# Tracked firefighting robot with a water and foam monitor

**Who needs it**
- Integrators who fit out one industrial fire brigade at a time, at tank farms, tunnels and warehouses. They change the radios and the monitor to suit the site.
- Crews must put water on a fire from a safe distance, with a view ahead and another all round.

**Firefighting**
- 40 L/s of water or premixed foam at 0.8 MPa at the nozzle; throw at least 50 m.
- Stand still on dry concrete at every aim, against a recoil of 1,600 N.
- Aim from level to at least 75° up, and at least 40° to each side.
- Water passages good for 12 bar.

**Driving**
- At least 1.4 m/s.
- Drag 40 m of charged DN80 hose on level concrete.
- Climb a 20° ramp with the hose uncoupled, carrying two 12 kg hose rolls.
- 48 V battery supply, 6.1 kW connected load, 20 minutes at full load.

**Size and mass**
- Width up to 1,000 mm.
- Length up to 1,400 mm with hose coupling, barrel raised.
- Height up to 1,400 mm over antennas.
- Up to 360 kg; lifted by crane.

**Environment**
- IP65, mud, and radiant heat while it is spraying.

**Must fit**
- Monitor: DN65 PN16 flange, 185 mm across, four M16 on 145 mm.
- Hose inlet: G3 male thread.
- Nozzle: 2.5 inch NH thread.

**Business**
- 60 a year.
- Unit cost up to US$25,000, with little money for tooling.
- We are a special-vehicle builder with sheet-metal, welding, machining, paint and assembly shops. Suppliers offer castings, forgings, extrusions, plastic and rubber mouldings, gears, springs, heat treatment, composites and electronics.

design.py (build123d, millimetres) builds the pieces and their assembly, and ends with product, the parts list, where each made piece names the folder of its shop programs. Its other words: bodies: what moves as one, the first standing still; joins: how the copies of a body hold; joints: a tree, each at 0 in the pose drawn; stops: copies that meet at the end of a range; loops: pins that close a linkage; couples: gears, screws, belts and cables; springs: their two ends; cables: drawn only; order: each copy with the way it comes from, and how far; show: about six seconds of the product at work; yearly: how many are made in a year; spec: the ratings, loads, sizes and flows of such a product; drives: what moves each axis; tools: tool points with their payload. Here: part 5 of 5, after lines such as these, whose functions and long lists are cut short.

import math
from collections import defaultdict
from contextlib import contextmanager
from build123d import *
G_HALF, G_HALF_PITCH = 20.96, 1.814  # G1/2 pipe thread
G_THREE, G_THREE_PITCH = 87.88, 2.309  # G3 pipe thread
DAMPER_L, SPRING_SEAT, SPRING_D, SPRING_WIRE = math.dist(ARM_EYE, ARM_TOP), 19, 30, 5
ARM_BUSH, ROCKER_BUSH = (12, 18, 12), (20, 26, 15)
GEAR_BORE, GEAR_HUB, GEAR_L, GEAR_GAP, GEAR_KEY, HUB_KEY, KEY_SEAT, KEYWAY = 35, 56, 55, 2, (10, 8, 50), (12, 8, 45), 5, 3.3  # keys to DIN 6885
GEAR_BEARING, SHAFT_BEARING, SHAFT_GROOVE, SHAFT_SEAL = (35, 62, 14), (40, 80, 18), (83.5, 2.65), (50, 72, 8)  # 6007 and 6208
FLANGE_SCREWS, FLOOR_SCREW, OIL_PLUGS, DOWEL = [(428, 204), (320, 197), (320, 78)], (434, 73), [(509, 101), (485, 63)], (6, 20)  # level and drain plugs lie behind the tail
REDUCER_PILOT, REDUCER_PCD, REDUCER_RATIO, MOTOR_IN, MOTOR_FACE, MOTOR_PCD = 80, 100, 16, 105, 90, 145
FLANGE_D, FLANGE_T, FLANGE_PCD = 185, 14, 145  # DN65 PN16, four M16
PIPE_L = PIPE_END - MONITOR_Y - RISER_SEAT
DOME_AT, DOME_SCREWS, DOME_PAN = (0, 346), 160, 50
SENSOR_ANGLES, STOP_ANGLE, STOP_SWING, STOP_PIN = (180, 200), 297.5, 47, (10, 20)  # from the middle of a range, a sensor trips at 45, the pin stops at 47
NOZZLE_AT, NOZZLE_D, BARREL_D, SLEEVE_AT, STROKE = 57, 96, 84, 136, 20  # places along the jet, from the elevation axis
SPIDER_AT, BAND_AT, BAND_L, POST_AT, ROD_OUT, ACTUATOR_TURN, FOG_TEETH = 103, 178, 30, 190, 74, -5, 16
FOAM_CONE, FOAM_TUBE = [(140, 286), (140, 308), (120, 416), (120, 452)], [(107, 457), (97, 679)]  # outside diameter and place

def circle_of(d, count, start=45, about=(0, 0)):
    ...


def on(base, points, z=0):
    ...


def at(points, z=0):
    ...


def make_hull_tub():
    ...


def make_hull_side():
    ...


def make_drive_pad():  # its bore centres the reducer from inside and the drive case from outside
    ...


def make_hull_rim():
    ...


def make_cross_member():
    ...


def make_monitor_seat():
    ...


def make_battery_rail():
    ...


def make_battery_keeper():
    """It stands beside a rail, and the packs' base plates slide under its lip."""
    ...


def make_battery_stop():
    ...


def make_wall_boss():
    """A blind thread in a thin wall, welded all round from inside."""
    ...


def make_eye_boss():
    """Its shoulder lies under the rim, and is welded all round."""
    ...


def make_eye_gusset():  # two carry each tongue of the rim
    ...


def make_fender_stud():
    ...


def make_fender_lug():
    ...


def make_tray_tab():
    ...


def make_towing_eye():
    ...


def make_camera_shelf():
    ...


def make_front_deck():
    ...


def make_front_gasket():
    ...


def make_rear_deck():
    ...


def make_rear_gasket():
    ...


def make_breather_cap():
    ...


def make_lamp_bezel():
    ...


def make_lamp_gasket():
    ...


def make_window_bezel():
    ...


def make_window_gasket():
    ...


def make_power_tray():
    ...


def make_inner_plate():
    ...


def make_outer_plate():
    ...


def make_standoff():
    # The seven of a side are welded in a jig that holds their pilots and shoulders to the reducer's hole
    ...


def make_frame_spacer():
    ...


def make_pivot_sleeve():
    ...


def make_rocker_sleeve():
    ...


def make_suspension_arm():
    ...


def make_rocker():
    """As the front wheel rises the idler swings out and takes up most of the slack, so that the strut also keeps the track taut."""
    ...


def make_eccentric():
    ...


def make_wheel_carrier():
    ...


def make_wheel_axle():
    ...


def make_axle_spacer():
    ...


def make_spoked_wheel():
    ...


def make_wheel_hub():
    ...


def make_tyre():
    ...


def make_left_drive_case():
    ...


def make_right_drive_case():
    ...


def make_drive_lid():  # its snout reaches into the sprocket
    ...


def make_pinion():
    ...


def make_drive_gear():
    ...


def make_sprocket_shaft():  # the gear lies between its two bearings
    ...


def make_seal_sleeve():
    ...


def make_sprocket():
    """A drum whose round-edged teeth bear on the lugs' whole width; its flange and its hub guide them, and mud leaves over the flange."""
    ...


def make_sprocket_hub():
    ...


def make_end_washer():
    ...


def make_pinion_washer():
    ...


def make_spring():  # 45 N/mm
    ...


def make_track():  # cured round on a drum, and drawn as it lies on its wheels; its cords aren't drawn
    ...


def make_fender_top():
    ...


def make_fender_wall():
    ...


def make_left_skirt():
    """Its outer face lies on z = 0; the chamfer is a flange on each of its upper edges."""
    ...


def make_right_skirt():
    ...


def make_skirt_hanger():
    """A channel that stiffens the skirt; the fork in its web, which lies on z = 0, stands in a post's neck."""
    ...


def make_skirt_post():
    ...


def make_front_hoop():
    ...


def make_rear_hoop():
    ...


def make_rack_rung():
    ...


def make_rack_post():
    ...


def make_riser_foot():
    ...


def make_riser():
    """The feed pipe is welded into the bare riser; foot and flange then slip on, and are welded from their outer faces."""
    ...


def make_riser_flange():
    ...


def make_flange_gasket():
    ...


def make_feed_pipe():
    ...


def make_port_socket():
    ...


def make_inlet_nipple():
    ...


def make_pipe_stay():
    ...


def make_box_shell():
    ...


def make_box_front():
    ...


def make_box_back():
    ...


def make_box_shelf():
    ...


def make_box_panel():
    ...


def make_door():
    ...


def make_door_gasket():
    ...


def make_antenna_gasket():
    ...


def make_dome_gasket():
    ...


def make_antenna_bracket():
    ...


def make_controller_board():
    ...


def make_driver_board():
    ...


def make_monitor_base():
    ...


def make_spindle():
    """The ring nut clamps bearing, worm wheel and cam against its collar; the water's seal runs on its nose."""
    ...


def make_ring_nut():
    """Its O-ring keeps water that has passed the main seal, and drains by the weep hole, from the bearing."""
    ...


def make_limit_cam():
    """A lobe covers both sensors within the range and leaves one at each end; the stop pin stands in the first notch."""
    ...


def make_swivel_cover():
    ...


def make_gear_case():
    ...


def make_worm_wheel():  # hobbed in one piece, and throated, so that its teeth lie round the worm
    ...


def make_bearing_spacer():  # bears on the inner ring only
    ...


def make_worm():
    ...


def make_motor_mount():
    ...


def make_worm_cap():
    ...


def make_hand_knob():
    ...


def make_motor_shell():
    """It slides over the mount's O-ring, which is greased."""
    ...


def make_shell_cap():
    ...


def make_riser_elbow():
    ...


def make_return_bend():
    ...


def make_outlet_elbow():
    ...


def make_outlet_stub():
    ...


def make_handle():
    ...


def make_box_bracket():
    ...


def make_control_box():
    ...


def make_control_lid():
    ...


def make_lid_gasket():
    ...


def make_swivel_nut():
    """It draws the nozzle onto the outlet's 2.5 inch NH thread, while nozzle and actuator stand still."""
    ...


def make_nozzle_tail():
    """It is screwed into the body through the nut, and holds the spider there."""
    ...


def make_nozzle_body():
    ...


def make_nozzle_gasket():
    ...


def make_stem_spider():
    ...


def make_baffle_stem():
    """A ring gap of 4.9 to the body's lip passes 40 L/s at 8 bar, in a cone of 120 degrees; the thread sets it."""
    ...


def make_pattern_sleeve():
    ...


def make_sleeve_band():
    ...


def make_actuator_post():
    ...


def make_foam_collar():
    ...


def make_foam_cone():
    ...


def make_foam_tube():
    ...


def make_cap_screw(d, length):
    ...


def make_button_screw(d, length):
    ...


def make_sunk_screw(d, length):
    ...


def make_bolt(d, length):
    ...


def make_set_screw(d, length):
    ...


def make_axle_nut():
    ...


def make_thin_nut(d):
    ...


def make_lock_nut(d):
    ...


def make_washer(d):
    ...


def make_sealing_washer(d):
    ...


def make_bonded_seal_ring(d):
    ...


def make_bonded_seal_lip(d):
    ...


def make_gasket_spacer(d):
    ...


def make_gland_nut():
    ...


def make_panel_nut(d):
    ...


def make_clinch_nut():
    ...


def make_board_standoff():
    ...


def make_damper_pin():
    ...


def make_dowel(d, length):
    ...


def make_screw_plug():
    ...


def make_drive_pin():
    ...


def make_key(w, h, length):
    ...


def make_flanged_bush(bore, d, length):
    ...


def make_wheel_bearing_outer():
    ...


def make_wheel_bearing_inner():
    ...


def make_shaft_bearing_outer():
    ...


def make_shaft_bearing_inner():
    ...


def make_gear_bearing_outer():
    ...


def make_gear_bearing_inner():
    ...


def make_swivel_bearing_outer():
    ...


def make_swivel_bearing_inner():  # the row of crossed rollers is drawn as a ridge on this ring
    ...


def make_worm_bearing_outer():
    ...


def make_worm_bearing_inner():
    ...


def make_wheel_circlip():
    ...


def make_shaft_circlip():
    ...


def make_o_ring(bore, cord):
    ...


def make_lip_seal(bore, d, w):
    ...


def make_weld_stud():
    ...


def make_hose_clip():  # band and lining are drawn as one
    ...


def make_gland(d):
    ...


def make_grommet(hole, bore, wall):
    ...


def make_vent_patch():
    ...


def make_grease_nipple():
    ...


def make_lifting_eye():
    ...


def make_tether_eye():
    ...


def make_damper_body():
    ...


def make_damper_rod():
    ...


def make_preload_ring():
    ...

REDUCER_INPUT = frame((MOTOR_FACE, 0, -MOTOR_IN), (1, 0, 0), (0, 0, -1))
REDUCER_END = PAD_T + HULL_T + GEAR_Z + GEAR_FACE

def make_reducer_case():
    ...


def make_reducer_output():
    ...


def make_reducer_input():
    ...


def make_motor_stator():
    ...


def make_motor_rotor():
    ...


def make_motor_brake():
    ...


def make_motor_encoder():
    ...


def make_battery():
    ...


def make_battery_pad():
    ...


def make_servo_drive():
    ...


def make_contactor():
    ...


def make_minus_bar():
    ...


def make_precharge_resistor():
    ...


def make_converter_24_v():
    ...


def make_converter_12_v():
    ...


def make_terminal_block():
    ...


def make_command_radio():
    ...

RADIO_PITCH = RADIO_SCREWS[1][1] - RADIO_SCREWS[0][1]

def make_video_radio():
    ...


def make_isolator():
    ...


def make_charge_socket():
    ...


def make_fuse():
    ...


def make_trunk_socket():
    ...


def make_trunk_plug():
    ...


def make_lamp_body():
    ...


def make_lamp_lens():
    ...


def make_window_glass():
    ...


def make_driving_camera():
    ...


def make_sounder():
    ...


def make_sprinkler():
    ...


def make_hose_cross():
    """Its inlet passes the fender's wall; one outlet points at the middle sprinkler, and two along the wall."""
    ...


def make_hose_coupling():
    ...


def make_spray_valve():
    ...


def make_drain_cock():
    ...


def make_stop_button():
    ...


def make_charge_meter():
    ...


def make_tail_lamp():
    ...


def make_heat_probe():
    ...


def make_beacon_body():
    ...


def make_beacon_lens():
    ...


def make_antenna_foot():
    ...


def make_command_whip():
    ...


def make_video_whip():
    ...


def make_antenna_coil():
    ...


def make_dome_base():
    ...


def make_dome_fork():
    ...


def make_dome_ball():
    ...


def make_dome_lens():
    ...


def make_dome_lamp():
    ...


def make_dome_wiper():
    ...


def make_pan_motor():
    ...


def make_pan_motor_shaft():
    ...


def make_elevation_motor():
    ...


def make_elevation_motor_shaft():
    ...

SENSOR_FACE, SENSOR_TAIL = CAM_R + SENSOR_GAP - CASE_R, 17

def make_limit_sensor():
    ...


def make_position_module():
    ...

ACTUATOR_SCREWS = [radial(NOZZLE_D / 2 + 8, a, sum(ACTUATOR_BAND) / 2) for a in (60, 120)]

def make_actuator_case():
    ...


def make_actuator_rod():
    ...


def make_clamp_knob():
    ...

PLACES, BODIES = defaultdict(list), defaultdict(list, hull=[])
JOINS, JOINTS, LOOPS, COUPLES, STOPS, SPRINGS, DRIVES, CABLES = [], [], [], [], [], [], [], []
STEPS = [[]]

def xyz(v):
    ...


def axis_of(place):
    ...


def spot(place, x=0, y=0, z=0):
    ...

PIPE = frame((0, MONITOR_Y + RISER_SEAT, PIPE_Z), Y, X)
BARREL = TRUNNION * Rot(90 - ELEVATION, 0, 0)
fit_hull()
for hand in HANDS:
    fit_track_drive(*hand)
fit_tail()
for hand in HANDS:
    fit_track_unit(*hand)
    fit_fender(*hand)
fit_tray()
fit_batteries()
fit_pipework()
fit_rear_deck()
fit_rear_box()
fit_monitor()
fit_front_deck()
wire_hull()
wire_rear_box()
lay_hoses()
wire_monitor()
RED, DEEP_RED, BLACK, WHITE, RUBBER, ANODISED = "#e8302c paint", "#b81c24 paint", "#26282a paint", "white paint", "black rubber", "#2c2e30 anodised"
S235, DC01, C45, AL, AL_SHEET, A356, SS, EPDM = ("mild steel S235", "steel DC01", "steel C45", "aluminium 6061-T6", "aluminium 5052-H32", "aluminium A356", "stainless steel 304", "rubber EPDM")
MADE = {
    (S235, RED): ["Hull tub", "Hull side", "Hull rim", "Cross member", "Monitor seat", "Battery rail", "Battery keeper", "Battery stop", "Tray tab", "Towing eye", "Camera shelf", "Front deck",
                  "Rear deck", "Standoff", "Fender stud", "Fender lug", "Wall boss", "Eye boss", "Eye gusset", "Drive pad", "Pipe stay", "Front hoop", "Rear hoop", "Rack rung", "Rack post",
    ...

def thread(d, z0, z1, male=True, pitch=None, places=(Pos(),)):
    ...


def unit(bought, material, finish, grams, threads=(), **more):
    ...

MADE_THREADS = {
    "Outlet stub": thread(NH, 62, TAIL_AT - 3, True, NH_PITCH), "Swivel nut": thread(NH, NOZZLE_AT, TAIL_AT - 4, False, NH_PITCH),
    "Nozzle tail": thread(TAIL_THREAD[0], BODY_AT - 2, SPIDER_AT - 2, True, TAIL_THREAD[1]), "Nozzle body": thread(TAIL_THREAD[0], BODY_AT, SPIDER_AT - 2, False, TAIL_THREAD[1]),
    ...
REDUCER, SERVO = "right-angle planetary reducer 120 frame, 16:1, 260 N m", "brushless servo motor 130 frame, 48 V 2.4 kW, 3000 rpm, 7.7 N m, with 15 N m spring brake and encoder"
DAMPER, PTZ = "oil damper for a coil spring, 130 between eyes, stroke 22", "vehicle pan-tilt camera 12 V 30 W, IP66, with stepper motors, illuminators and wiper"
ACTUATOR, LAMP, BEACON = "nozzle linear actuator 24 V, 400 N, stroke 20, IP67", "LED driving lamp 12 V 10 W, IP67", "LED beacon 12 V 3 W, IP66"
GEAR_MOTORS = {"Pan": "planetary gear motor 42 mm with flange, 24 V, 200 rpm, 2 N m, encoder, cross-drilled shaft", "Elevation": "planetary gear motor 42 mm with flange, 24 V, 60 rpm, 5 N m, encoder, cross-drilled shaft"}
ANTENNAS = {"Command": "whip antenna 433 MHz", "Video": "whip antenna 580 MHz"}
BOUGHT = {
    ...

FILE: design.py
    "Damper rod": unit(DAMPER, "steel", "chrome", 60, thread(18, DAMPER_L - SPRING_SEAT - 6, DAMPER_L - SPRING_SEAT + 6, True, 1)),
    "Preload ring": unit("spring seat nut M18 x 1", "steel", "zinc steel", 17, thread(18, 0, 5, False, 1)),
    "Reducer case": unit(REDUCER, "steel and aluminium", BLACK, 9200,
                         thread(10, 0, -20, False, places=at(circle_of(REDUCER_PCD, 4))) + thread(8, 0, -16, False, places=on(REDUCER_INPUT, circle_of(MOTOR_PCD, 4)))),
    "Reducer output": unit(REDUCER, "steel", "steel", 1200, thread(8, REDUCER_END - 0.5, REDUCER_END - 24, False)),
    "Reducer input": unit(REDUCER, "steel", "steel", 600),
    "Motor stator": unit(SERVO, "steel and copper", BLACK, 5900),
    "Motor rotor": unit(SERVO, "steel", "steel", 2700),
    "Motor brake": unit(SERVO, "steel", BLACK, 1600),
    "Motor encoder": unit(SERVO, "aluminium", BLACK, 300),
    "Battery": unit("lithium battery pack 48 V 30 Ah, 90 A, with BMS, fuse, protection, thermistors and paired 200 A posts for parallel links", "lithium cells in steel", "blue paint", 14000),
    "Servo drive": unit("servo drive 48 V, 60 A, 90 A peak, CAN, with brake output", "aluminium", ANODISED, 900),
    "Contactor": unit("DC contactor 200 A, 12 V coil", "PA6", "black plastic", 430),
    "Minus bar": unit("copper bus bar 250 A 60 V, four studs, on an insulating base with cover", "PA6", "black plastic", 160),
    "Fuse": unit("fuse 150 A 58 V in a panel holder with screw cap and gasket, IP67", "PA6", "black plastic", 120),
    "Trunk socket": unit("bulkhead socket, 14 ways, 13 A, with panel gasket, IP67", "aluminium", ANODISED, 90, thread(40, 8, 18, True, 1.5)),
    "Trunk plug": unit("angled plug with coupling nut, 14 ways, 13 A, IP67", "aluminium", ANODISED, 90, thread(40, 8, 18, False, 1.5)),
    "Precharge resistor": unit("precharge resistor 47 ohm 50 W with relay", "aluminium", "brass", 45),
    "Converter 24 V": unit("DC converter 48 V to 24 V, 10 A, fused", "aluminium", "aluminium", 300),
    "Converter 12 V": unit("DC converter 48 V to 12 V, 10 A, fused", "aluminium", "aluminium", 300),
    "Terminal block": unit("distribution block with self-resetting 10 A fuses and keyed plugs, 17 ways", "PA6", "grey plastic", 130),
    "Command radio": unit("radio modem 433 MHz, 12 V 2 W, RS-485", "aluminium", "aluminium", 180),
    "Video radio": unit("video transmitter 580 MHz, 12 V 12 W, two inputs", "aluminium", ANODISED, 240, thread(5, 0, -10, False, places=at([(0, 0), (0, RADIO_PITCH)]))),
    "Isolator": unit("battery isolator switch 48 V 200 A, IP67, with panel gasket", "PA6", "red plastic", 160),
    "Charge socket": unit("charging socket 58 V 20 A with cap and panel gasket, IP67", "PA6", "black plastic", 110),
    "Lamp body": unit(LAMP, "aluminium", "chrome", 180),
    "Lamp lens": unit(LAMP, "glass", "clear", 30),
    "Window glass": unit("toughened glass 122 x 72 x 4", "glass", "clear", 88),
    "Driving camera": unit("camera 720p, 12 V 2 W", "aluminium", BLACK, 120),
    "Sounder": unit("sealed sounder 12 V 3 W, adhesive flange", "ABS", "black plastic", 70),
    "Sprinkler": unit("bulkhead spray head M10, 2 L/min", "brass", BLACK, 110, thread(10, -18, 0)),
    "Hose coupling": unit("fire hose quick coupling DN80, male, G3", "aluminium", "aluminium", 520, thread(G_THREE, 0, 28, False, G_THREE_PITCH)),
    "Spray valve": unit("solenoid water valve G1/2, 12 V 8 W, 16 bar, two outlets", "brass", "brass", 420, thread(G_HALF, -12, 0, True, G_HALF_PITCH)),
    "Drain cock": unit("drain cock G1/2, 16 bar", "brass", "brass", 150, thread(G_HALF, -12, 0, True, G_HALF_PITCH)),
    "Stop button": unit("emergency stop button 22 mm, 40 mm head, twist release, 2 NC", "PA6", "red plastic", 56, thread(22, -13, 0, True, 1.5)),
    "Charge meter": unit("battery charge meter and voltmeter 12 V, 52 mm", "ABS", "black plastic", 50, thread(40, -20, 0, True, 1.5)),
    "Tail lamp": unit("LED lamp 22 mm, 12 V 0.5 W, red", "PC", "red plastic", 20, thread(22, -13, 0, True, 1.5)),
    "Heat probe": unit("infrared temperature sensor 12 V, M12", SS, "stainless steel", 70, thread(12, -16, 0)),
    "Beacon body": unit(BEACON, "aluminium", "aluminium", 170, thread(12, -12, 0)),
    "Beacon lens": unit(BEACON, "PC", "#c0142c plastic", 25),
    **{f"{name} antenna foot": unit(bought, "brass", BLACK, 130, thread(12, -14, 0)) for name, bought in ANTENNAS.items()},
    **{f"{name} whip": unit(bought, SS, "chrome", 160) for name, bought in ANTENNAS.items()},
    **{f"{name} antenna coil": unit(bought, "ABS", "black plastic", 6) for name, bought in ANTENNAS.items()},
    "Dome base": unit(PTZ, "aluminium", WHITE, 2300),
    "Dome fork": unit(PTZ, "aluminium", WHITE, 2100),
    "Dome ball": unit(PTZ, "aluminium", WHITE, 2500),
    "Dome lens": unit(PTZ, "glass", "#201c28 plastic", 20),
    "Dome lamp": unit(PTZ, "glass", "#b8bcc8 plastic", 20),
    "Dome wiper": unit(PTZ, SS, "#505060 paint", 15),
    **{f"{name} motor": unit(bought, "steel", "zinc steel", 720) for name, bought in GEAR_MOTORS.items()},
    **{f"{name} motor shaft": unit(bought, "steel", "steel", 35) for name, bought in GEAR_MOTORS.items()},
    "Limit sensor": unit("inductive sensor M8 x 1, flush, range 2 mm, 24 V, IP67", SS, "stainless steel", 15, thread(8, SENSOR_FACE, 0, True, 1)),
    "Position module": unit("sensor input module 24 V, two ports of two inputs, IP67", "PA6", "black plastic", 330),
    "Actuator case": unit(ACTUATOR, "aluminium", "#303234 paint", 850, thread(6, 0, -8, False, places=ACTUATOR_SCREWS)),
    "Actuator rod": unit(ACTUATOR, SS, "#303234 paint", 50, thread(5, POST_AT - 6, POST_AT + 14)),
    "Clamp knob": unit("ball knob 31 with M8 stud, class 8.8", "bakelite and steel", "black plastic", 35, thread(8, 0, 27)),
}
PIECES = {name: {"folder": name.lower().replace(" ", "_"), "material": material, "finish": finish, **({"threads": MADE_THREADS[name]} if name in MADE_THREADS else {})}
          for (material, finish), names in MADE.items() for name in names} | BOUGHT


def copies(name, piece):
    return [place * piece for place in PLACES[name]]


if __name__ == "__main__":
    assembly = Compound(children=[
        *copies("Hull tub", make_hull_tub()),  # Hull tub
        *copies("Battery rail", make_battery_rail()),  # Battery rail
        *copies("Battery stop", make_battery_stop()),  # Battery stop
        *copies("Battery keeper", make_battery_keeper()),  # Battery keeper
        *copies("Camera shelf", make_camera_shelf()),  # Camera shelf
        *copies("Towing eye", make_towing_eye()),  # Towing eye
        *copies("Wall boss", make_wall_boss()),  # Wall boss
        *copies("Hull side", make_hull_side()),  # Hull side
        *copies("Standoff", make_standoff()),  # Standoff
        *copies("Fender stud", make_fender_stud()),  # Fender stud
        *copies("Fender lug", make_fender_lug()),  # Fender lug
        *copies("Drive pad", make_drive_pad()),  # Drive pad
        *copies("Eye gusset", make_eye_gusset()),  # Eye gusset
        *copies("Tray tab", make_tray_tab()),  # Tray tab
        *copies("Cross member", make_cross_member()),  # Cross member
        *copies("Hull rim", make_hull_rim()),  # Hull rim
        *copies("Monitor seat", make_monitor_seat()),  # Monitor seat
        *copies("Eye boss", make_eye_boss()),  # Eye boss
        *copies("Driving camera", make_driving_camera()),  # Driving camera
        *copies("Cap screw M4x8", make_cap_screw(4, 8)),  # Cap screw M4x8
        *copies("Lamp gasket", make_lamp_gasket()),  # Lamp gasket
        *copies("Lamp body", make_lamp_body()),  # Lamp body
        *copies("Lamp lens", make_lamp_lens()),  # Lamp lens
        *copies("Lamp bezel", make_lamp_bezel()),  # Lamp bezel
        *copies("Window gasket", make_window_gasket()),  # Window gasket
        *copies("Window glass", make_window_glass()),  # Window glass
        *copies("Window bezel", make_window_bezel()),  # Window bezel
        *copies("Sunk screw M4x16", make_sunk_screw(4, 16)),  # Sunk screw M4x16
        *copies("Isolator", make_isolator()),  # Isolator
        *copies("Fuse", make_fuse()),  # Fuse
        *copies("Charge socket", make_charge_socket()),  # Charge socket
        *copies("Trunk socket", make_trunk_socket()),  # Trunk socket
        *copies("Button screw M4x10", make_button_screw(4, 10)),  # Button screw M4x10

        *copies("Reducer case", make_reducer_case()),  # Reducer case
        *copies("Reducer output", make_reducer_output()),  # Reducer output
        *copies("Reducer input", make_reducer_input()),  # Reducer input
        *copies("Motor stator", make_motor_stator()),  # Motor stator
        *copies("Motor rotor", make_motor_rotor()),  # Motor rotor
        *copies("Motor brake", make_motor_brake()),  # Motor brake
        *copies("Motor encoder", make_motor_encoder()),  # Motor encoder
        *copies("Cap screw M8x25", make_cap_screw(8, 25)),  # Cap screw M8x25
        *copies("Dowel", make_dowel(*DOWEL)),  # Dowel
        *copies("Oil plug", make_screw_plug()),  # Oil plug
        *copies("Lip seal 50x72x8", make_lip_seal(*SHAFT_SEAL)),  # Lip seal 50x72x8
        *copies("O-ring 124x2", make_o_ring(124, 2)),  # O-ring 124x2
        *copies("Bonded seal ring M10", make_bonded_seal_ring(10)),  # Bonded seal ring M10
        *copies("Bonded seal lip M10", make_bonded_seal_lip(10)),  # Bonded seal lip M10
        *copies("Cap screw M10x40", make_cap_screw(10, 40)),  # Cap screw M10x40
        *copies("Key 10x8x50", make_key(*GEAR_KEY)),  # Key 10x8x50
        *copies("Left drive case", make_left_drive_case()),  # Left drive case
        *copies("Pinion", make_pinion()),  # Pinion
        *copies("Pinion washer", make_pinion_washer()),  # Pinion washer
        *copies("Sunk screw M8x25", make_sunk_screw(8, 25)),  # Sunk screw M8x25
        *copies("Drive lid", make_drive_lid()),  # Drive lid
        *copies("Drive gear", make_drive_gear()),  # Drive gear
        *copies("Gear bearing outer", make_gear_bearing_outer()),  # Gear bearing outer
        *copies("Gear bearing inner", make_gear_bearing_inner()),  # Gear bearing inner
        *copies("Button screw M6x20", make_button_screw(6, 20)),  # Button screw M6x20
        *copies("Right drive case", make_right_drive_case()),  # Right drive case
        *copies("Inner plate", make_inner_plate()),  # Inner plate
        *copies("Rocker sleeve", make_rocker_sleeve()),  # Rocker sleeve
        *copies("Rocker", make_rocker()),  # Rocker
        *copies("Rocker bush", make_flanged_bush(*ROCKER_BUSH)),  # Rocker bush
        *copies("Thin nut M12", make_thin_nut(12)),  # Thin nut M12
        *copies("Eccentric", make_eccentric()),  # Eccentric
        *copies("Bolt M8x35", make_bolt(8, 35)),  # Bolt M8x35
        *copies("Bolt M10x50", make_bolt(10, 50)),  # Bolt M10x50
        *copies("Wheel bearing outer", make_wheel_bearing_outer()),  # Wheel bearing outer
        *copies("Wheel bearing inner", make_wheel_bearing_inner()),  # Wheel bearing inner
        *copies("Wheel circlip", make_wheel_circlip()),  # Wheel circlip
        *copies("Wheel axle", make_wheel_axle()),  # Wheel axle
        *copies("Axle spacer", make_axle_spacer()),  # Axle spacer
        *copies("Wheel carrier", make_wheel_carrier()),  # Wheel carrier
        *copies("Pivot sleeve", make_pivot_sleeve()),  # Pivot sleeve
        *copies("Suspension arm", make_suspension_arm()),  # Suspension arm
        *copies("Arm bush", make_flanged_bush(*ARM_BUSH)),  # Arm bush
        *copies("Damper body", make_damper_body()),  # Damper body
        *copies("Damper rod", make_damper_rod()),  # Damper rod
        *copies("Spring", make_spring()),  # Spring
        *copies("Preload ring", make_preload_ring()),  # Preload ring
        *copies("Damper pin", make_damper_pin()),  # Damper pin
        *copies("Shaft bearing outer", make_shaft_bearing_outer()),  # Shaft bearing outer
        *copies("Shaft bearing inner", make_shaft_bearing_inner()),  # Shaft bearing inner
        *copies("Shaft circlip", make_shaft_circlip()),  # Shaft circlip
        *copies("Sprocket shaft", make_sprocket_shaft()),  # Sprocket shaft
        *copies("Frame spacer", make_frame_spacer()),  # Frame spacer
        *copies("Outer plate", make_outer_plate()),  # Outer plate
        *copies("Cap screw M8x50", make_cap_screw(8, 50)),  # Cap screw M8x50
        *copies("Seal sleeve", make_seal_sleeve()),  # Seal sleeve
        *copies("Key 12x8x45", make_key(*HUB_KEY)),  # Key 12x8x45
        *copies("Spoked wheel", make_spoked_wheel()),  # Spoked wheel
        *copies("Axle nut", make_axle_nut()),  # Axle nut
        *copies("Wheel hub", make_wheel_hub()),  # Wheel hub
        *copies("Tyre", make_tyre()),  # Tyre
        *copies("Bolt M12x70", make_bolt(12, 70)),  # Bolt M12x70
        *copies("Skirt post", make_skirt_post()),  # Skirt post
        *copies("Bolt M12x140", make_bolt(12, 140)),  # Bolt M12x140
        *copies("End washer", make_end_washer()),  # End washer
        *copies("Cap screw M10x25", make_cap_screw(10, 25)),  # Cap screw M10x25
        *copies("Track", make_track()),  # Track
        *copies("Sprocket", make_sprocket()),  # Sprocket
        *copies("Sprocket hub", make_sprocket_hub()),  # Sprocket hub
        *copies("Bolt M10x25", make_bolt(10, 25)),  # Bolt M10x25
        *copies("Fender top", make_fender_top()),  # Fender top
        *copies("Fender wall", make_fender_wall()),  # Fender wall
        *copies("Left skirt", make_left_skirt()),  # Left skirt
        *copies("Skirt hanger", make_skirt_hanger()),  # Skirt hanger
        *copies("Clinch nut", make_clinch_nut()),  # Clinch nut
        *copies("Weld stud", make_weld_stud()),  # Weld stud
        *copies("Hose clip", make_hose_clip()),  # Hose clip
        *copies("Hose cross", make_hose_cross()),  # Hose cross
        *copies("Sprinkler", make_sprinkler()),  # Sprinkler
        *copies("Thin nut M10", make_thin_nut(10)),  # Thin nut M10
        *copies("Front hoop", make_front_hoop()),  # Front hoop
        *copies("Rear hoop", make_rear_hoop()),  # Rear hoop
        *copies("Rack rung", make_rack_rung()),  # Rack rung
        *copies("Rack post", make_rack_post()),  # Rack post
        *copies("Button screw M6x12", make_button_screw(6, 12)),  # Button screw M6x12
        *copies("Right skirt", make_right_skirt()),  # Right skirt
        *copies("Power tray", make_power_tray()),  # Power tray
        *copies("Servo drive", make_servo_drive()),  # Servo drive
        *copies("Contactor", make_contactor()),  # Contactor
        *copies("Precharge resistor", make_precharge_resistor()),  # Precharge resistor
        *copies("Converter 24 V", make_converter_24_v()),  # Converter 24 V
        *copies("Converter 12 V", make_converter_12_v()),  # Converter 12 V
        *copies("Terminal block", make_terminal_block()),  # Terminal block
        *copies("Minus bar", make_minus_bar()),  # Minus bar
        *copies("Battery", make_battery()),  # Battery
        *copies("Battery pad", make_battery_pad()),  # Battery pad
        *copies("Cap screw M8x12", make_cap_screw(8, 12)),  # Cap screw M8x12
        *copies("Riser", make_riser()),  # Riser
        *copies("Feed pipe", make_feed_pipe()),  # Feed pipe
        *copies("Riser foot", make_riser_foot()),  # Riser foot
        *copies("Riser flange", make_riser_flange()),  # Riser flange
        *copies("Port socket", make_port_socket()),  # Port socket
        *copies("Inlet nipple", make_inlet_nipple()),  # Inlet nipple
        *copies("Spray valve", make_spray_valve()),  # Spray valve
        *copies("Bolt M12x30", make_bolt(12, 30)),  # Bolt M12x30
        *copies("Drain cock", make_drain_cock()),  # Drain cock
        *copies("Rear gasket", make_rear_gasket()),  # Rear gasket
        *copies("Rear deck", make_rear_deck()),  # Rear deck
        *copies("Pipe stay", make_pipe_stay()),  # Pipe stay
        *copies("Cap screw M8x16", make_cap_screw(8, 16)),  # Cap screw M8x16
        *copies("Hose coupling", make_hose_coupling()),  # Hose coupling
        *copies("Box shell", make_box_shell()),  # Box shell
        *copies("Box panel", make_box_panel()),  # Box panel
        *copies("Box shelf", make_box_shelf()),  # Box shelf
        *copies("Box front", make_box_front()),  # Box front
        *copies("Box back", make_box_back()),  # Box back
        *copies("Gland M16", make_gland(16)),  # Gland M16
        *copies("Gland nut", make_gland_nut()),  # Gland nut
        *copies("Grommet 12x8x3", make_grommet(12, 8, 3)),  # Grommet 12x8x3
        *copies("Grommet 12x4x2", make_grommet(12, 4, 2)),  # Grommet 12x4x2
        *copies("Grommet 16x10x3", make_grommet(16, 10, 3)),  # Grommet 16x10x3
        *copies("Video radio", make_video_radio()),  # Video radio
        *copies("Sealing washer M5", make_sealing_washer(5)),  # Sealing washer M5
        *copies("Button screw M5x10", make_button_screw(5, 10)),  # Button screw M5x10
        *copies("Bonded seal ring M12", make_bonded_seal_ring(12)),  # Bonded seal ring M12
        *copies("Bonded seal lip M12", make_bonded_seal_lip(12)),  # Bonded seal lip M12
        *copies("Heat probe", make_heat_probe()),  # Heat probe
        *copies("Beacon body", make_beacon_body()),  # Beacon body
        *copies("Beacon lens", make_beacon_lens()),  # Beacon lens
        *copies("Button screw M6x16", make_button_screw(6, 16)),  # Button screw M6x16
        *copies("Trunk plug", make_trunk_plug()),  # Trunk plug
        *copies("Antenna bracket", make_antenna_bracket()),  # Antenna bracket
        *copies("Antenna gasket", make_antenna_gasket()),  # Antenna gasket
        *copies("Video antenna foot", make_antenna_foot()),  # Video antenna foot
        *copies("Video whip", make_video_whip()),  # Video whip
        *copies("Video antenna coil", make_antenna_coil()),  # Video antenna coil
        *copies("Command antenna foot", make_antenna_foot()),  # Command antenna foot
        *copies("Command whip", make_command_whip()),  # Command whip
        *copies("Command antenna coil", make_antenna_coil()),  # Command antenna coil
        *copies("Board standoff", make_board_standoff()),  # Board standoff
        *copies("Controller board", make_controller_board()),  # Controller board
        *copies("Cap screw M3x6", make_cap_screw(3, 6)),  # Cap screw M3x6
        *copies("Command radio", make_command_radio()),  # Command radio
        *copies("Door gasket", make_door_gasket()),  # Door gasket
        *copies("Gasket spacer M6", make_gasket_spacer(6)),  # Gasket spacer M6
        *copies("Door", make_door()),  # Door
        *copies("Stop button", make_stop_button()),  # Stop button
        *copies("Panel nut M22", make_panel_nut(22)),  # Panel nut M22
        *copies("Charge meter", make_charge_meter()),  # Charge meter
        *copies("Panel nut M40", make_panel_nut(40)),  # Panel nut M40
        *copies("Tail lamp", make_tail_lamp()),  # Tail lamp
        *copies("Dome base", make_dome_base()),  # Dome base
        *copies("Dome fork", make_dome_fork()),  # Dome fork
        *copies("Dome ball", make_dome_ball()),  # Dome ball
        *copies("Dome lens", make_dome_lens()),  # Dome lens
        *copies("Dome lamp", make_dome_lamp()),  # Dome lamp
        *copies("Dome wiper", make_dome_wiper()),  # Dome wiper
        *copies("Dome gasket", make_dome_gasket()),  # Dome gasket
        *copies("Cap screw M6x30", make_cap_screw(6, 30)),  # Cap screw M6x30
        *copies("Flange gasket", make_flange_gasket()),  # Flange gasket
        *copies("Monitor base", make_monitor_base()),  # Monitor base
        *copies("Washer M16", make_washer(16)),  # Washer M16
        *copies("Bolt M16x35", make_bolt(16, 35)),  # Bolt M16x35
        *copies("Tether eye", make_tether_eye()),  # Tether eye
        *copies("Spindle", make_spindle()),  # Spindle
        *copies("O-ring 71x3", make_o_ring(71, 3)),  # O-ring 71x3
        *copies("Cap screw M6x20", make_cap_screw(6, 20)),  # Cap screw M6x20
        *copies("Swivel cover", make_swivel_cover()),  # Swivel cover
        *copies("O-ring 85x2", make_o_ring(85, 2)),  # O-ring 85x2
        *copies("Key 6x6x28", make_key(6, 6, 28)),  # Key 6x6x28
        *copies("Limit cam", make_limit_cam()),  # Limit cam
        *copies("Worm wheel", make_worm_wheel()),  # Worm wheel
        *copies("Bearing spacer", make_bearing_spacer()),  # Bearing spacer
        *copies("Gear case", make_gear_case()),  # Gear case
        *copies("Cap screw M5x55", make_cap_screw(5, 55)),  # Cap screw M5x55
        *copies("Swivel bearing outer", make_swivel_bearing_outer()),  # Swivel bearing outer
        *copies("Swivel bearing inner", make_swivel_bearing_inner()),  # Swivel bearing inner
        *copies("Ring nut", make_ring_nut()),  # Ring nut
        *copies("O-ring 78x2", make_o_ring(78, 2)),  # O-ring 78x2
        *copies("Stop pin", make_dowel(*STOP_PIN)),  # Stop pin
        *copies("Worm", make_worm()),  # Worm
        *copies("Worm bearing outer", make_worm_bearing_outer()),  # Worm bearing outer
        *copies("Worm bearing inner", make_worm_bearing_inner()),  # Worm bearing inner
        *copies("Motor mount", make_motor_mount()),  # Motor mount
        *copies("O-ring 60x2", make_o_ring(60, 2)),  # O-ring 60x2
        *copies("Pan motor", make_pan_motor()),  # Pan motor
        *copies("Pan motor shaft", make_pan_motor_shaft()),  # Pan motor shaft
        *copies("Drive pin", make_drive_pin()),  # Drive pin
        *copies("Cap screw M4x30", make_cap_screw(4, 30)),  # Cap screw M4x30
        *copies("Motor shell", make_motor_shell()),  # Motor shell
        *copies("Shell cap", make_shell_cap()),  # Shell cap
        *copies("Gland M12", make_gland(12)),  # Gland M12
        *copies("Worm cap", make_worm_cap()),  # Worm cap
        *copies("Lip seal 10x22x7", make_lip_seal(10, 22, 7)),  # Lip seal 10x22x7
        *copies("Cap screw M4x16", make_cap_screw(4, 16)),  # Cap screw M4x16
        *copies("Hand knob", make_hand_knob()),  # Hand knob
        *copies("Set screw M4x8", make_set_screw(4, 8)),  # Set screw M4x8
        *copies("Grease nipple", make_grease_nipple()),  # Grease nipple
        *copies("Limit sensor", make_limit_sensor()),  # Limit sensor
        *copies("Riser elbow", make_riser_elbow()),  # Riser elbow
        *copies("Return bend", make_return_bend()),  # Return bend
        *copies("Handle", make_handle()),  # Handle
        *copies("Gauge plug", make_screw_plug()),  # Gauge plug
        *copies("O-ring 67x3", make_o_ring(67, 3)),  # O-ring 67x3
        *copies("Outlet elbow", make_outlet_elbow()),  # Outlet elbow
        *copies("Outlet stub", make_outlet_stub()),  # Outlet stub
        *copies("Elevation motor", make_elevation_motor()),  # Elevation motor
        *copies("Elevation motor shaft", make_elevation_motor_shaft()),  # Elevation motor shaft
        *copies("Nozzle body", make_nozzle_body()),  # Nozzle body
        *copies("Stem spider", make_stem_spider()),  # Stem spider
        *copies("Baffle stem", make_baffle_stem()),  # Baffle stem
        *copies("Swivel nut", make_swivel_nut()),  # Swivel nut
        *copies("Nozzle tail", make_nozzle_tail()),  # Nozzle tail
        *copies("Nozzle gasket", make_nozzle_gasket()),  # Nozzle gasket
        *copies("O-ring 79x3", make_o_ring(79, 3)),  # O-ring 79x3
        *copies("Pattern sleeve", make_pattern_sleeve()),  # Pattern sleeve
        *copies("Sleeve band", make_sleeve_band()),  # Sleeve band
        *copies("Actuator post", make_actuator_post()),  # Actuator post
        *copies("Actuator case", make_actuator_case()),  # Actuator case
        *copies("Actuator rod", make_actuator_rod()),  # Actuator rod
        *copies("Set screw M6x8", make_set_screw(6, 8)),  # Set screw M6x8
        *copies("Lock nut M5", make_lock_nut(5)),  # Lock nut M5
        *copies("Foam collar", make_foam_collar()),  # Foam collar
        *copies("Foam cone", make_foam_cone()),  # Foam cone
        *copies("Foam tube", make_foam_tube()),  # Foam tube
        *copies("Button screw M4x8", make_button_screw(4, 8)),  # Button screw M4x8
        *copies("Clamp knob", make_clamp_knob()),  # Clamp knob
        *copies("Box bracket", make_box_bracket()),  # Box bracket
        *copies("Sunk screw M6x16", make_sunk_screw(6, 16)),  # Sunk screw M6x16
        *copies("Position module", make_position_module()),  # Position module
        *copies("Cap screw M4x60", make_cap_screw(4, 60)),  # Cap screw M4x60
        *copies("Control box", make_control_box()),  # Control box
        *copies("Grommet 12x4x3", make_grommet(12, 4, 3)),  # Grommet 12x4x3
        *copies("Sealing washer M4", make_sealing_washer(4)),  # Sealing washer M4
        *copies("Driver board", make_driver_board()),  # Driver board
        *copies("Lid gasket", make_lid_gasket()),  # Lid gasket
        *copies("Gasket spacer M4", make_gasket_spacer(4)),  # Gasket spacer M4
        *copies("Control lid", make_control_lid()),  # Control lid
        *copies("Button screw M4x12", make_button_screw(4, 12)),  # Button screw M4x12
        *copies("Front gasket", make_front_gasket()),  # Front gasket
        *copies("Front deck", make_front_deck()),  # Front deck
        *copies("Sounder", make_sounder()),  # Sounder
        *copies("Vent patch", make_vent_patch()),  # Vent patch
        *copies("Breather cap", make_breather_cap()),  # Breather cap
        *copies("Button screw M6x25", make_button_screw(6, 25)),  # Button screw M6x25
        *copies("Lifting eye", make_lifting_eye()),  # Lifting eye
    ])

product = {
    "name": "Tracked firefighting robot with water and foam monitor",
    "yearly": 60,
    "pieces": PIECES,
    "bodies": BODIES,
    # Welds are MIG on mild steel and TIG on stainless and aluminium, and run all round on the hull, the box's shelf and the waterway.
    # Bought bushes, seals, clinch nuts and pins have their grip as sold, and are drawn at their seats' size
    # Every screw and nut that isn't a setting or a clamp knob gets medium threadlocker, which also seals the tapped holes that go through a wall
    # The gear and drive cases' joint faces get flange sealant; flat gaskets without a stop are drawn free, and their screws squeeze them by a fifth
    "joins": JOINS,
    "joints": JOINTS,
    "stops": STOPS,
    "loops": LOOPS,
    "couples": COUPLES,
    "springs": SPRINGS,
    "drives": DRIVES,
    "tools": [{"on": "Foam tube-1", "at": xyz(spot(BARREL, z=FOAM_TUBE[-1][1])), "payload_kg": 3}],  # the water that the barrel holds
    # 48 V, 150 A: two packs in parallel, joined by a 25 mm2 link for each pole and a data lead; fuse and isolator in the tail, contactor (precharged through 47 ohm), both servo drives; 25 mm2.
    #   Each drive has a 25 mm2 return of its own to the 250 A minus bar, and the bar one to the battery.
    #   Each track motor, 60 A and 90 A peak: its servo drive, which limits the current, by a cable of 3 x 16 mm2; its brake and encoder: the same drive, by the thin one.
    # Links of 25 mm2 run from the contactor's live and switched posts to the distribution block, and every thinner lead starts at a fuse there.
    #   The converters' return, 2.5 mm2, goes to the minus bar. All other leads are sheathed, with their own return core.
    #   The trunk passes a plug in the tail; its supply and return cores, like the monitor cable's, have 1.5 mm2 and 13 A contacts.
    # 24 V, 10 A: converter on the switched post; by the trunk to the controller, and on by the monitor cable to the driver board.
    #   Pan and elevation motors, 2.5 A, limited to 3.2 A, and nozzle actuator, 1 A, limited to 1.25 A: a bridge each; their encoders come back in the motor's own cable.
    #   Four limit sensors, one for each end of pan and of elevation, which also home the encoders: position module, then driver board.
    # 12 V, 10 A: converter on the live post; by the trunk to the controller, which feeds the dome camera (2.5 A, RS-485), both radios, heat probe, meter and tail lamp,
    #   and switches the lamps, sounder, beacon, spray valve, precharge relay and contactor. Drives, battery and driver board share one CAN bus.
    # The stop button's first contact feeds the coils of contactor and precharge relay, so it cuts the tracks' and the monitor's drives; the second tells the controller.
    "cables": CABLES,
    # Each weldment is painted before anything is fitted to it
    "order": STEPS[0],
    "show": [{"move": {"left track": 240, "right track": 240, "camera pan": -DOME_PAN}, "seconds": 1.5},
             {"move": {"pan": 60, "elevation": -40, "camera pan": -10, "camera tilt": 15}, "seconds": 1.5},
             {"move": {"pan": -20, "elevation": 20, "pattern": -STROKE, "camera pan": -90, "camera tilt": 55}, "seconds": 2},
             {"move": {"pan": 0, "elevation": 0, "pattern": 0, "camera pan": 0, "camera tilt": 0}, "seconds": 1.5}],
    "spec": {"grams": 300000,
             "volts": 48, "watts": 6100, "ip": 65,
             "mates": [["Riser flange-1", f"PCD {FLANGE_PCD}"], ["Inlet nipple-1", "G3"]],
             "loads": [{"on": "Nozzle body-1", "newtons": 1600, "way": xyz(-axis_of(BARREL)), "at": xyz(spot(BARREL, z=SLEEVE_AT))},  # the jet's recoil at 40 L/s and 8 bar
                       *[{"in": f"{name}-1", "bar": 12} for name in ("Feed pipe", "Riser elbow", "Return bend", "Outlet elbow")]],
             "flows": [{"of": "water", "bar": 12, "in": xyz(spot(PIPE, z=PIPE_L + 90)), "out": xyz(spot(BARREL, z=FOAM_TUBE[-1][1] - 10))}]},
}
